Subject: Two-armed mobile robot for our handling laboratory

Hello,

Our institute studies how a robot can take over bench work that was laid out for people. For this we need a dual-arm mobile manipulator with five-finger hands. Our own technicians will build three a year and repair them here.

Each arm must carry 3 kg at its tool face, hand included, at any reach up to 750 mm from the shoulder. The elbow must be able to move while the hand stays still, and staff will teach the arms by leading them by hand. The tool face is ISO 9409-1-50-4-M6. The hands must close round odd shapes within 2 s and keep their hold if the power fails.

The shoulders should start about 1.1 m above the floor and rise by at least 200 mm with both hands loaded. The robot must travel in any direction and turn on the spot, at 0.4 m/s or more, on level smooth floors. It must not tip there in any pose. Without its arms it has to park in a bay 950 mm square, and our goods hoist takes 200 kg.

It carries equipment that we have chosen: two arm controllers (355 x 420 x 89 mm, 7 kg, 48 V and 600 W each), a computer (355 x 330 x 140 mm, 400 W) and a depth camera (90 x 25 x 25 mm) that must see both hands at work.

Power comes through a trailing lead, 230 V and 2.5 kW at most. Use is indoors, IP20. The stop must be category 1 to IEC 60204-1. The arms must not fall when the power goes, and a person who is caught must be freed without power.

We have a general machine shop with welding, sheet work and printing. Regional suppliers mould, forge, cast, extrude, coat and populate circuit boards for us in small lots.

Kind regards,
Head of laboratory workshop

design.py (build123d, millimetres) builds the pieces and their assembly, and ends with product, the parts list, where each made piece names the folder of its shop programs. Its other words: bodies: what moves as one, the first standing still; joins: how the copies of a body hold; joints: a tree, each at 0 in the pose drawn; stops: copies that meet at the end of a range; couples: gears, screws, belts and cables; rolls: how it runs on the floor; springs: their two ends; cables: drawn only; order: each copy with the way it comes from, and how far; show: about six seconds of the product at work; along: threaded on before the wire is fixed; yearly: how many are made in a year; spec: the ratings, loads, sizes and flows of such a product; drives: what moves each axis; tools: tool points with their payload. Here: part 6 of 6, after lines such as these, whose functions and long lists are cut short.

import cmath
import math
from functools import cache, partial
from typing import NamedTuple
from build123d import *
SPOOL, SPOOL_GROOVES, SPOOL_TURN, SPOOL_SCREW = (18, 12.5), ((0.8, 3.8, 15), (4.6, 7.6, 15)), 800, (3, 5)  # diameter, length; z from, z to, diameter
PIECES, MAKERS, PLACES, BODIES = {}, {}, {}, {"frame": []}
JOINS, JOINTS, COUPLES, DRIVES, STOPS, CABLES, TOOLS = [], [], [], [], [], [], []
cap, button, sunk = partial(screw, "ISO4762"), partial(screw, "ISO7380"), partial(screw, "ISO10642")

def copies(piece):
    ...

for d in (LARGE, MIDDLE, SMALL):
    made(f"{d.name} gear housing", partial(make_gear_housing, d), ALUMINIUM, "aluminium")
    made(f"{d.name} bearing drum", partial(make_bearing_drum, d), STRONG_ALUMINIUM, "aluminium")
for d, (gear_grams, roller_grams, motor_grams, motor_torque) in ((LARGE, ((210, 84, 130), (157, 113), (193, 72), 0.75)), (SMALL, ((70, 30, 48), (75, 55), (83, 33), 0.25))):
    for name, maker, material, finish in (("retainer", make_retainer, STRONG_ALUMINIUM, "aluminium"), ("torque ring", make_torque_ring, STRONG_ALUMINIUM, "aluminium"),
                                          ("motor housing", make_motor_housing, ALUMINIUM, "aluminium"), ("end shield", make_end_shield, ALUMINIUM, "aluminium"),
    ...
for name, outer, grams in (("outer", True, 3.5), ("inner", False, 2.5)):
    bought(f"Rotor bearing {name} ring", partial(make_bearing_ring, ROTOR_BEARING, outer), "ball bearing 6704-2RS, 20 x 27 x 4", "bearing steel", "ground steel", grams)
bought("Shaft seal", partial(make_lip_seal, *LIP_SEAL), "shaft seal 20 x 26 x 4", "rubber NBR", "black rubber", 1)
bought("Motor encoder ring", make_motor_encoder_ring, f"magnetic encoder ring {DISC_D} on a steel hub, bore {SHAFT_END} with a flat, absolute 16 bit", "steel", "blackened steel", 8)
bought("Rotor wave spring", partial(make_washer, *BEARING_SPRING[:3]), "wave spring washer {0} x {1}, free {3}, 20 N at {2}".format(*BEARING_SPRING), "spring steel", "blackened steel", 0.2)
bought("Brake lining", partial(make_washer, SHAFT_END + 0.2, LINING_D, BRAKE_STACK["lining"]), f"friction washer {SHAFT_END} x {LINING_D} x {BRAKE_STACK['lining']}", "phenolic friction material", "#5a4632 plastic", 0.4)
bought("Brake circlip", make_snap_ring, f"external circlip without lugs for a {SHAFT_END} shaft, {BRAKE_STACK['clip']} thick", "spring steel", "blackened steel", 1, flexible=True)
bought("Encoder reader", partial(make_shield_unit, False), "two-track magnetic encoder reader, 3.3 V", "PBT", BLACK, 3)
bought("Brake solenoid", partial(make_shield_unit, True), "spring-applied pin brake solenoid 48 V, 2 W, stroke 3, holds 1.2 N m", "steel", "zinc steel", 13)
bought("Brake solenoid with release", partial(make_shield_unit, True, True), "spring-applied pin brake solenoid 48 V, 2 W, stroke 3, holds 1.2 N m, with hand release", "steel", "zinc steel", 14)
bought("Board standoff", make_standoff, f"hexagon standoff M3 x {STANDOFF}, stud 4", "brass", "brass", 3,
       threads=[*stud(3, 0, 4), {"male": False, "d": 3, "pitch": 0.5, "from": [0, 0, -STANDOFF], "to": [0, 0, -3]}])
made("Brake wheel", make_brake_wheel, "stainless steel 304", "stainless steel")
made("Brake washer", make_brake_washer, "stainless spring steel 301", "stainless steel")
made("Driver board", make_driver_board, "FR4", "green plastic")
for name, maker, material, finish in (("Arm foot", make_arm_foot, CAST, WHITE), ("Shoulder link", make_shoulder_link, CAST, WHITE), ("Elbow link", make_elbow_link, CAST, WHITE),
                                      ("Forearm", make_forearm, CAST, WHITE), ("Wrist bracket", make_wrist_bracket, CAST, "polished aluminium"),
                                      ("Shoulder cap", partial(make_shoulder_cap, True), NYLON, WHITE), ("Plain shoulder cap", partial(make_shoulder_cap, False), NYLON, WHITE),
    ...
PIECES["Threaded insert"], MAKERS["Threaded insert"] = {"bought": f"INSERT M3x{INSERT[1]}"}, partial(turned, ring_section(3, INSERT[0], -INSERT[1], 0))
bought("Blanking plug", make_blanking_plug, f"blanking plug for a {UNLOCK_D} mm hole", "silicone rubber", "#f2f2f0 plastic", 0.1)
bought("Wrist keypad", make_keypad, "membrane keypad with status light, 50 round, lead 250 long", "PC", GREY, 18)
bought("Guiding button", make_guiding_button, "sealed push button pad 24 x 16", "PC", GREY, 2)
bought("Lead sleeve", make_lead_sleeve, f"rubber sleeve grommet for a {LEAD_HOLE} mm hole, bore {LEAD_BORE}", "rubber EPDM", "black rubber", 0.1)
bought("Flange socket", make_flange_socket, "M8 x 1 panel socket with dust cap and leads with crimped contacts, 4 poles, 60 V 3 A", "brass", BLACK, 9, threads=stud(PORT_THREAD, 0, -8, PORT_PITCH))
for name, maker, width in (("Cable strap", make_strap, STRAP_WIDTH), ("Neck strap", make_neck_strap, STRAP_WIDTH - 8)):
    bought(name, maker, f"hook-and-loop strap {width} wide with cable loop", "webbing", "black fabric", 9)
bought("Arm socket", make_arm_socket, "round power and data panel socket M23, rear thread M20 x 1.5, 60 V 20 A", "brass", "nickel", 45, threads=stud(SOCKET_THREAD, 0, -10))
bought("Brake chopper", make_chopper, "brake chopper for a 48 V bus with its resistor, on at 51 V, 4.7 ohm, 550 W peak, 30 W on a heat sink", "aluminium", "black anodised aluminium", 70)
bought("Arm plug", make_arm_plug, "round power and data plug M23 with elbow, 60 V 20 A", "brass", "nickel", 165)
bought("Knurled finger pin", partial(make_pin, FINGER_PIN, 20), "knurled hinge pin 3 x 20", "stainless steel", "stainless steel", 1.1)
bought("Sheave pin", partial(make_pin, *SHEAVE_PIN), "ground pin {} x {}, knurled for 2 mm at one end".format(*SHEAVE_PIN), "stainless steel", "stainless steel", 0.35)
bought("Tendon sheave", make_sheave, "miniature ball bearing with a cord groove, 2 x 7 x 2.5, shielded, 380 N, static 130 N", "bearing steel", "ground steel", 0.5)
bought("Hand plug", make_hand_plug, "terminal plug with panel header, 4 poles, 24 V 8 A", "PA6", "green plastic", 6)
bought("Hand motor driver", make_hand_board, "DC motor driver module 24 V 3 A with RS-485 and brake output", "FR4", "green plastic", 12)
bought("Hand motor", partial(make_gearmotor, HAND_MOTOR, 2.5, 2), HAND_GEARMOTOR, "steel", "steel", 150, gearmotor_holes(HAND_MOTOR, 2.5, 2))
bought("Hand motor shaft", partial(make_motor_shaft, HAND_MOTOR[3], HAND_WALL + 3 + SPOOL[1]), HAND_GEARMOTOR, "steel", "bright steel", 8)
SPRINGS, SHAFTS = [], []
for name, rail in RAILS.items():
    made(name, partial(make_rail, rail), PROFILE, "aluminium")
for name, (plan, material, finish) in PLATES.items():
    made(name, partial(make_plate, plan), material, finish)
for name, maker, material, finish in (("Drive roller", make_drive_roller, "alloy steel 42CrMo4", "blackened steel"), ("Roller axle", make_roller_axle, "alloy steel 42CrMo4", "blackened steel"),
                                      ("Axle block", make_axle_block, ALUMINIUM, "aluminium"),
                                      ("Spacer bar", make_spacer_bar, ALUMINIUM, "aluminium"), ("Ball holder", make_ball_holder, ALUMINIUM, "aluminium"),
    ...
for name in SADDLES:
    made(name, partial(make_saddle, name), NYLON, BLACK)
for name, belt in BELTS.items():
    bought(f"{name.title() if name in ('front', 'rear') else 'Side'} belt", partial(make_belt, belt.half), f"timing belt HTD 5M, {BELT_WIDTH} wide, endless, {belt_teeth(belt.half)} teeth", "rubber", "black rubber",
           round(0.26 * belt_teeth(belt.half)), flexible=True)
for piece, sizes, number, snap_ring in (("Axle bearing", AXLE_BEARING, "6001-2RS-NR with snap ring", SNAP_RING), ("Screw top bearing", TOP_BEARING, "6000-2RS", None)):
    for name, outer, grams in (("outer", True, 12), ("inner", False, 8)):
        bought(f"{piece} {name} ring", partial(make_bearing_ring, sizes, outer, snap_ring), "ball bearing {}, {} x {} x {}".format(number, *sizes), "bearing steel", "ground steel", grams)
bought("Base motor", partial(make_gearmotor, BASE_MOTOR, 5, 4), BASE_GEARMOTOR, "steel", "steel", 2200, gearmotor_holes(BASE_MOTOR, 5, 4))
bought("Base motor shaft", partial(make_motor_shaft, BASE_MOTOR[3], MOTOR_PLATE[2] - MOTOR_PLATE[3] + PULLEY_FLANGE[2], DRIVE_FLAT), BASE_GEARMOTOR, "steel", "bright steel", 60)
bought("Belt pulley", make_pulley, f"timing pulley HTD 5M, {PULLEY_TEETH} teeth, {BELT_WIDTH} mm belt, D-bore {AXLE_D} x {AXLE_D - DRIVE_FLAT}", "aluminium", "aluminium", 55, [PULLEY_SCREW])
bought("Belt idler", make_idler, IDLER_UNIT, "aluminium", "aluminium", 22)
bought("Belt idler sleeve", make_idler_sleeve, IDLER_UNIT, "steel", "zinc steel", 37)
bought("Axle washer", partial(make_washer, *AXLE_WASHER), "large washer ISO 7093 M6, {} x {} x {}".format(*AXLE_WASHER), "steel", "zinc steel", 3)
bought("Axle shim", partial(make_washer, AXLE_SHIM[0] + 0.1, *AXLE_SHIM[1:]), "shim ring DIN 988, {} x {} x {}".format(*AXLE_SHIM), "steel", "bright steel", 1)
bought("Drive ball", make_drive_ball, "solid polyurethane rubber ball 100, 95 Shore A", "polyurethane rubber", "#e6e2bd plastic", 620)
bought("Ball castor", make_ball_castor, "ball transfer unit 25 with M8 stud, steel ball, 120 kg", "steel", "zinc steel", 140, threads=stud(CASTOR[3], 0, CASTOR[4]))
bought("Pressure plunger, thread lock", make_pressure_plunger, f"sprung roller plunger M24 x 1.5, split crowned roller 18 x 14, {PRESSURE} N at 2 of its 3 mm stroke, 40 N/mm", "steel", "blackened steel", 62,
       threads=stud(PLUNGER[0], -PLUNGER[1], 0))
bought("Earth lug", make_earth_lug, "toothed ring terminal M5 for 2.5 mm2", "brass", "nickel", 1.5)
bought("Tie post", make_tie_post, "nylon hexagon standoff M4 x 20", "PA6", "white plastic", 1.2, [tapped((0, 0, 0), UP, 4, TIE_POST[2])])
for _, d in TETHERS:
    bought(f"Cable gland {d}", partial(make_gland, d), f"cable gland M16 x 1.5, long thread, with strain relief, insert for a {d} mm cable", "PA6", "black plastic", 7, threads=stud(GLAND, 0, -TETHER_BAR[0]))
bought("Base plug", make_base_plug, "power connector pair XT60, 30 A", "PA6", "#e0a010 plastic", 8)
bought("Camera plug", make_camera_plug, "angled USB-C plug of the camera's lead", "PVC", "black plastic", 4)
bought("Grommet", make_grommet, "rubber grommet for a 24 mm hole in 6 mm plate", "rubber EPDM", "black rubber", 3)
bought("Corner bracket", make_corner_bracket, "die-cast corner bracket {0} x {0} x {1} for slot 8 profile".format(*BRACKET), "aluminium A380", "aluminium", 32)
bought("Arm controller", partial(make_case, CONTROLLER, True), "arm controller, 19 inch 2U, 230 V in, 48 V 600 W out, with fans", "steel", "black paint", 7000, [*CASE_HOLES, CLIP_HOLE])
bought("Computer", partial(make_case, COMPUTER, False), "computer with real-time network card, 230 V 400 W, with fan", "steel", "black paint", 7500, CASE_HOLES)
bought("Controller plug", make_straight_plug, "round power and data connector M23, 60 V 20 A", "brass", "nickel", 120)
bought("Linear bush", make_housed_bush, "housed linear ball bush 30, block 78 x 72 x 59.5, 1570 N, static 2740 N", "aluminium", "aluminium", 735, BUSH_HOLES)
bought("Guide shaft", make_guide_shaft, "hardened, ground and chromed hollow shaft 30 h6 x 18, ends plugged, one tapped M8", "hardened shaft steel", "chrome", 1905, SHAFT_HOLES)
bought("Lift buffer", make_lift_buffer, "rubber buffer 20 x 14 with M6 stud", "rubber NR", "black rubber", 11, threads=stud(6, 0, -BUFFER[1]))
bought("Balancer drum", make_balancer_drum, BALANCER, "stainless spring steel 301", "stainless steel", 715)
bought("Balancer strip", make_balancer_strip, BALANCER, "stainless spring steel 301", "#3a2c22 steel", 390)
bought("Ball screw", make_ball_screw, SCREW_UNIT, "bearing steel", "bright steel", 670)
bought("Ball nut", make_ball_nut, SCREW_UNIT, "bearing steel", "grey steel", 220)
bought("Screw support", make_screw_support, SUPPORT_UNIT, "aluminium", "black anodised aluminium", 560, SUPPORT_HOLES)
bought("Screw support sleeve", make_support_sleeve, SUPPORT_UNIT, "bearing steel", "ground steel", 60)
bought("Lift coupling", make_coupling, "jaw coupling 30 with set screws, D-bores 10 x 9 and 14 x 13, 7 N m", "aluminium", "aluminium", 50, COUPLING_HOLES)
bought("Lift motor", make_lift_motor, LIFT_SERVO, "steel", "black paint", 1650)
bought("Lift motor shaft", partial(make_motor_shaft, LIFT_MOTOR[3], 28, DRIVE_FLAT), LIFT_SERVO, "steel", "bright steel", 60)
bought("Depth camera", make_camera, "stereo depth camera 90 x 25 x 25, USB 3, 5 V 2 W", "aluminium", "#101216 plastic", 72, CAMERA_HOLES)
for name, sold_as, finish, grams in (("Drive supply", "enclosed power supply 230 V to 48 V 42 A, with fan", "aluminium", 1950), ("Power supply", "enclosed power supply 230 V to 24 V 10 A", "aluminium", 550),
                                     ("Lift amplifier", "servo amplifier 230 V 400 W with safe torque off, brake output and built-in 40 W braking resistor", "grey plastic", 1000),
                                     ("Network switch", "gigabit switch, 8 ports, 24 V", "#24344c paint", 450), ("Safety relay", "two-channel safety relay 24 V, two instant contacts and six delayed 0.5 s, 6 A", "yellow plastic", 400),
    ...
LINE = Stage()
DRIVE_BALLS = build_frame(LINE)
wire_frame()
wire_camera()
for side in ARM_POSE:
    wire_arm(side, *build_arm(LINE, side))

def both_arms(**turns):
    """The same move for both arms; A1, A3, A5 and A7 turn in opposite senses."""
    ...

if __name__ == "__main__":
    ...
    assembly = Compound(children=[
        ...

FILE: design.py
        *copies("Cage post"),  # Cage post
        *copies("Column rear post"),  # Column rear post
        *copies("Countersunk screw M8x25, thread lock"),  # Countersunk screw M8x25, thread lock
        *copies("Ball holder"),  # Ball holder
        *copies("Ball castor"),  # Ball castor
        *copies("Corner bracket"),  # Corner bracket
        *copies("Cap screw M6x10, thread lock"),  # Cap screw M6x10, thread lock
        *copies("Slot 8 nut M6"),  # Slot 8 nut M6
        *copies("Cap screw M6x12, thread lock"),  # Cap screw M6x12, thread lock
        *copies("Case foot"),  # Case foot
        *copies("Lift rail"),  # Lift rail
        *copies("Screw support"),  # Screw support
        *copies("Screw support sleeve"),  # Screw support sleeve
        *copies("Cap screw M6x20, thread lock"),  # Cap screw M6x20, thread lock
        *copies("Lift coupling"),  # Lift coupling
        *copies("Lift motor"),  # Lift motor
        *copies("Lift motor shaft"),  # Lift motor shaft
        *copies("Cap screw M5x16, thread lock"),  # Cap screw M5x16, thread lock
        *copies("Cap screw M6x30, thread lock"),  # Cap screw M6x30, thread lock
        *copies("Cage right rail"),  # Cage right rail
        *copies("Cage left rail"),  # Cage left rail
        *copies("Cage cross rail"),  # Cage cross rail
        *copies("Cap screw M8x40, thread lock"),  # Cap screw M8x40, thread lock
        *copies("Column front post"),  # Column front post
        *copies("Harness saddle"),  # Harness saddle
        *copies("Cap screw M6x22, thread lock"),  # Cap screw M6x22, thread lock
        *copies("Arm cable saddle"),  # Arm cable saddle
        *copies("Computer"),  # Computer
        *copies("Arm controller"),  # Arm controller
        *copies("Countersunk screw M5x30, thread lock"),  # Countersunk screw M5x30, thread lock
        *copies("Case clip"),  # Case clip
        *copies("Cap screw M4x10, thread lock"),  # Cap screw M4x10, thread lock
        *copies("Controller plug"),  # Controller plug
        *copies("Tether bar"),  # Tether bar
        *copies("Cable gland 8"),  # Cable gland 8
        *copies("Cable gland 5"),  # Cable gland 5
        *copies("Base plug"),  # Base plug
        *copies("Side pad"),  # Side pad
        *copies("Ball screw"),  # Ball screw
        *copies("Ball nut"),  # Ball nut
        *copies("Yoke"),  # Yoke
        *copies("Cap screw M5x20, thread lock"),  # Cap screw M5x20, thread lock
        *copies("Strip anchor"),  # Strip anchor
        *copies("Cap screw M6x25, thread lock"),  # Cap screw M6x25, thread lock
        *copies("Column header"),  # Column header
        *copies("Drum hanger"),  # Drum hanger
        *copies("Lift buffer"),  # Lift buffer
        *copies("Screw top block"),  # Screw top block
        *copies("Cap screw M6x28, thread lock"),  # Cap screw M6x28, thread lock
        *copies("Screw top bearing outer ring"),  # Screw top bearing outer ring
        *copies("Screw top bearing inner ring"),  # Screw top bearing inner ring
        *copies("Drum axle"),  # Drum axle
        *copies("Balancer drum"),  # Balancer drum
        *copies("Balancer strip"),  # Balancer strip
        *copies("Drum sleeve"),  # Drum sleeve
        *copies("Button screw M5x12, thread lock"),  # Button screw M5x12, thread lock
        *copies("Button screw M8x16, thread lock"),  # Button screw M8x16, thread lock
        *copies("Side plate"),  # Side plate
        *copies("Bush packing"),  # Bush packing
        *copies("Linear bush"),  # Linear bush
        *copies("Cap screw M8x30, thread lock"),  # Cap screw M8x30, thread lock
        *copies("Cap screw M6x14, thread lock"),  # Cap screw M6x14, thread lock
        *copies("Gusset"),  # Gusset
        *copies("Column lid"),  # Column lid
        *copies("Button screw M6x10, thread lock"),  # Button screw M6x10, thread lock
        *copies("Guide shaft"),  # Guide shaft
        *copies("Spine"),  # Spine
        *copies("Chest floor"),  # Chest floor
        *copies("Chest side beam"),  # Chest side beam
        *copies("Chest front beam"),  # Chest front beam
        *copies("Cap screw M6x16, thread lock"),  # Cap screw M6x16, thread lock
        *copies("Cap screw M8x25, thread lock"),  # Cap screw M8x25, thread lock
        *copies("Shaft clamp"),  # Shaft clamp
        *copies("Cap screw M6x35, thread lock"),  # Cap screw M6x35, thread lock
        *copies("Chest deck"),  # Chest deck
        *copies("Arm plate"),  # Arm plate
        *copies("Mast"),  # Mast
        *copies("Cap screw M8x20, thread lock"),  # Cap screw M8x20, thread lock
        *copies("Head mount"),  # Head mount
        *copies("Threaded insert"),  # Threaded insert
        *copies("Depth camera"),  # Depth camera
        *copies("Cap screw M3x8, thread lock"),  # Cap screw M3x8, thread lock
        *copies("Camera plug"),  # Camera plug
        *copies("Head shell"),  # Head shell
        *copies("Countersunk screw M3x8, thread lock"),  # Countersunk screw M3x8, thread lock
        *copies("Rack sill"),  # Rack sill
        *copies("Shelf"),  # Shelf
        *copies("Slot 6 nut M4"),  # Slot 6 nut M4
        *copies("Button screw M4x8, thread lock"),  # Button screw M4x8, thread lock
        *copies("Rack post"),  # Rack post
        *copies("Cap screw M5x45, thread lock"),  # Cap screw M5x45, thread lock
        *copies("Drive supply"),  # Drive supply
        *copies("Power supply"),  # Power supply
        *copies("Lift amplifier"),  # Lift amplifier
        *copies("Network switch"),  # Network switch
        *copies("Safety relay"),  # Safety relay
        *copies("Mains box"),  # Mains box
        *copies("Hand gateway"),  # Hand gateway
        *copies("Fuse block"),  # Fuse block
        *copies("Button screw M4x10, thread lock"),  # Button screw M4x10, thread lock
        *copies("Slot 8 nut M5"),  # Slot 8 nut M5
        *copies("Cap screw M5x40, thread lock"),  # Cap screw M5x40, thread lock
        *copies("Rack top rail"),  # Rack top rail
        *copies("Rack cross rail"),  # Rack cross rail
        *copies("Cap screw M5x25, thread lock"),  # Cap screw M5x25, thread lock
        *copies("Stop plate"),  # Stop plate
        *copies("Stop button"),  # Stop button
        *copies("Arm foot"),  # Arm foot
        *copies("Arm socket"),  # Arm socket
        *copies("Arm plug"),  # Arm plug
        *copies("Large rotor shaft"),  # Large rotor shaft
        *copies("Large rotor"),  # Large rotor
        *copies("Rotor bearing outer ring"),  # Rotor bearing outer ring
        *copies("Rotor bearing inner ring"),  # Rotor bearing inner ring
        *copies("Large motor housing"),  # Large motor housing
        *copies("Shaft seal"),  # Shaft seal
        *copies("Large stator"),  # Large stator
        *copies("Large wave generator"),  # Large wave generator
        *copies("Large tube seal"),  # Large tube seal
        *copies("Large torque ring"),  # Large torque ring
        *copies("Large cable tube"),  # Large cable tube
        *copies("Large strain gauge film"),  # Large strain gauge film
        *copies("Large bearing drum"),  # Large bearing drum
        *copies("Pin 4x6"),  # Pin 4x6
        *copies("Large gear housing"),  # Large gear housing
        *copies("Large output bearing outer ring"),  # Large output bearing outer ring
        *copies("Large output bearing inner ring"),  # Large output bearing inner ring
        *copies("Large hub O-ring"),  # Large hub O-ring
        *copies("Large retainer"),  # Large retainer
        *copies("Cap screw M3x14 class 12.9, thread lock"),  # Cap screw M3x14 class 12.9, thread lock
        *copies("Large flexspline"),  # Large flexspline
        *copies("Cap screw M5x16 class 12.9, thread lock"),  # Cap screw M5x16 class 12.9, thread lock
        *copies("Large circular spline"),  # Large circular spline
        *copies("Cap screw M4x18 class 12.9, thread lock"),  # Cap screw M4x18 class 12.9, thread lock
        *copies("Rotor wave spring"),  # Rotor wave spring
        *copies("Large end shield"),  # Large end shield
        *copies("Cap screw M3x55 class 12.9, thread lock"),  # Cap screw M3x55 class 12.9, thread lock
        *copies("Motor encoder ring"),  # Motor encoder ring
        *copies("Brake lining"),  # Brake lining
        *copies("Brake wheel"),  # Brake wheel
        *copies("Brake washer"),  # Brake washer
        *copies("Large brake spring"),  # Large brake spring
        *copies("Brake circlip"),  # Brake circlip
        *copies("Large output encoder ring"),  # Large output encoder ring
        *copies("Brake solenoid with release"),  # Brake solenoid with release
        *copies("Cap screw M3x6, thread lock"),  # Cap screw M3x6, thread lock
        *copies("Encoder reader"),  # Encoder reader
        *copies("Board standoff"),  # Board standoff
        *copies("Driver board"),  # Driver board
        *copies("Countersunk screw M4x10 class 10.9, thread lock"),  # Countersunk screw M4x10 class 10.9, thread lock
        *copies("Shoulder link"),  # Shoulder link
        *copies("Elbow link"),  # Elbow link
        *copies("Small rotor shaft"),  # Small rotor shaft
        *copies("Small rotor"),  # Small rotor
        *copies("Small motor housing"),  # Small motor housing
        *copies("Small stator"),  # Small stator
        *copies("Small wave generator"),  # Small wave generator
        *copies("Small tube seal"),  # Small tube seal
        *copies("Small torque ring"),  # Small torque ring
        *copies("Small cable tube"),  # Small cable tube
        *copies("Small strain gauge film"),  # Small strain gauge film
        *copies("Forearm bearing drum"),  # Forearm bearing drum
        *copies("Forearm gear housing"),  # Forearm gear housing
        *copies("Small output bearing outer ring"),  # Small output bearing outer ring
        *copies("Small output bearing inner ring"),  # Small output bearing inner ring
        *copies("Small hub O-ring"),  # Small hub O-ring
        *copies("Small retainer"),  # Small retainer
        *copies("Cap screw M3x10 class 12.9, thread lock"),  # Cap screw M3x10 class 12.9, thread lock
        *copies("Small flexspline"),  # Small flexspline
        *copies("Small circular spline"),  # Small circular spline
        *copies("Small end shield"),  # Small end shield
        *copies("Cap screw M3x30 class 12.9, thread lock"),  # Cap screw M3x30 class 12.9, thread lock
        *copies("Small brake spring"),  # Small brake spring
        *copies("Small output encoder ring"),  # Small output encoder ring
        *copies("Brake solenoid"),  # Brake solenoid
        *copies("Forearm"),  # Forearm
        *copies("Small bearing drum"),  # Small bearing drum
        *copies("Small gear housing"),  # Small gear housing
        *copies("Wrist bracket"),  # Wrist bracket
        *copies("Flange drum"),  # Flange drum
        *copies("Countersunk screw M3x6, thread lock"),  # Countersunk screw M3x6, thread lock
        *copies("Blanking plug"),  # Blanking plug
        *copies("Shoulder cap"),  # Shoulder cap
        *copies("Countersunk screw M3x12, thread lock"),  # Countersunk screw M3x12, thread lock
        *copies("Plain shoulder cap"),  # Plain shoulder cap
        *copies("Elbow cap"),  # Elbow cap
        *copies("Countersunk screw M3x10, thread lock"),  # Countersunk screw M3x10, thread lock
        *copies("Elbow cap insert"),  # Elbow cap insert
        *copies("Plain elbow cap"),  # Plain elbow cap
        *copies("Forearm cap"),  # Forearm cap
        *copies("Forearm cap insert"),  # Forearm cap insert
        *copies("Lead sleeve"),  # Lead sleeve
        *copies("Flange socket"),  # Flange socket
        *copies("Guiding grip"),  # Guiding grip
        *copies("Cap screw M4x16, thread lock"),  # Cap screw M4x16, thread lock
        *copies("Guiding button"),  # Guiding button
        *copies("Tool flange"),  # Tool flange
        *copies("Wrist cover"),  # Wrist cover
        *copies("Wrist keypad"),  # Wrist keypad
        *copies("Cap screw M3x10, thread lock"),  # Cap screw M3x10, thread lock
        *copies("Wrist cap"),  # Wrist cap
        *copies("Wrist cap insert"),  # Wrist cap insert
        *copies("Pin 6x10"),  # Pin 6x10
        *copies("Hand adapter"),  # Hand adapter
        *copies("Left palm"),  # Left palm
        *copies("Tendon sheave"),  # Tendon sheave
        *copies("Sheave pin"),  # Sheave pin
        *copies("Hand motor driver"),  # Hand motor driver
        *copies("Hand motor"),  # Hand motor
        *copies("Hand motor shaft"),  # Hand motor shaft
        *copies("Cap screw M2.5x8, thread lock"),  # Cap screw M2.5x8, thread lock
        *copies("Tendon spool"),  # Tendon spool
        *copies("Set screw M3x5, thread lock"),  # Set screw M3x5, thread lock
        *copies("Left thumb knuckle"),  # Left thumb knuckle
        *copies("Finger phalanx"),  # Finger phalanx
        *copies("Knurled finger pin"),  # Knurled finger pin
        *copies("Fingertip"),  # Fingertip
        *copies("Right-pull knuckle"),  # Right-pull knuckle
        *copies("Left-pull knuckle"),  # Left-pull knuckle
        *copies("Hand cover"),  # Hand cover
        *copies("Hand plug"),  # Hand plug
        *copies("Wrist cuff"),  # Wrist cuff
        *copies("Neck strap"),  # Neck strap
        *copies("Cable strap"),  # Cable strap
        *copies("Right palm"),  # Right palm
        *copies("Right thumb knuckle"),  # Right thumb knuckle
    ])

product = {
    "name": "Dual-arm mobile manipulator with five-finger hands",
    "yearly": 3,

    "pieces": {name: PIECES[name] for name in PLACES},
    "bodies": BODIES,
    "joins": JOINS,
    "joints": JOINTS,
    "stops": STOPS,
    "couples": COUPLES,
    "springs": SPRINGS,
    "drives": DRIVES,
    "tools": TOOLS,
    "rolls": {"along": [0, -1, 0], "wheels": [[f"{name} ball.turn", copy] for name, copy in DRIVE_BALLS.items()], "driven_by": "front left ball.turn"},
    # Rails. 230 V, 16 A: tether, mains box, and from there both arm controllers, the computer, the lift amplifier and the two supplies; earth to the upper plate.
    #   48 V, 12.5 A an arm at most, which its controller limits: arm cable, foot plug, then two cores of 1.5 mm2 and the CAN FD pair from driver board to driver board.
    #   The brake chopper in the foot lies on the arm's side of that plug: it takes up to 550 W of braking at 51 V, also when the controller has cut the rail.
    #   48 V, 42 A: drive supply, a 30 A fuse, base plug (red and black leads of 4 mm2), base amplifier. The four motors take 28 A at their peak, and a third chopper their braking.
    #   24 V, 10 A: power supply to the fuse block; from there network switch, safety relay and hand gateway (2 A each),
    #   and through two of the relay's contacts and the gateway's ports both hands (4 A each). The gateway joins the hands' RS-485 to the computer's network.
    # Each arm joint's driver board: three phases to its stator (red lead, 10 A at peak), the brake solenoid, the encoder reader, and the strain gauge film through the cable tube.
    #   The A7 board also serves the wrist keypad with its light, the two guiding buttons, and the flange socket (48 V through a 1 A fuse, and CAN), each by a plug of its own.
    # Each hand motor, its brake and its encoder: the hand's driver. Lift motor, brake and encoder: lift amplifier. Four base motors, brakes and encoders: base amplifier.
    #   The lift amplifier's own braking resistor takes what the sinking chest gives back.
    # Camera: USB from the computer. Fans: inside the controllers, the computer and the drive supply.
    # Stop, category 1: the button on the rack and the operator's, at the far end of the tether's thin black lead, lie in series on the safety relay. Its instant contacts (yellow leads)
    #   have all drives brake by motor; 0.5 s later the others cut both controllers' 48 V, the torque of both amplifiers and the hands' 24 V, and the brakes fall in; the hands' keep their grip.
    #   If the power fails at speed, the arm brakes slip until the joints stand.
    "cables": CABLES,
    "order": LINE.steps,
    "show": [{"move": {"lift": 130, **both_arms(A1=-12, A2=8, A3=10, A4=20, A5=15, A6=-20, A7=-30)}, "seconds": 1.5},
             {"move": both_arms(hand=SPOOL_TURN), "seconds": 2},
             {"move": {"lift": 230, **both_arms(A1=10, A2=-12, A3=-12, A4=-8, A5=-25, A6=-45, A7=40)}, "seconds": 1.5},
             {"move": {"left belt motor": 720, "right belt motor": -720}, "seconds": 1.5},
             {"move": {"lift": 0, **both_arms(A1=0, A2=0, A3=0, A4=0, A5=0, A6=0, A7=0, hand=0)}, "seconds": 2}],
    "spec": {"grams": 130000, "volts": 230, "watts": 2500, "ip": 20, "mates": [[f"Tool flange-{k}", "PCD 50"] for k in (1, 2)]},
}
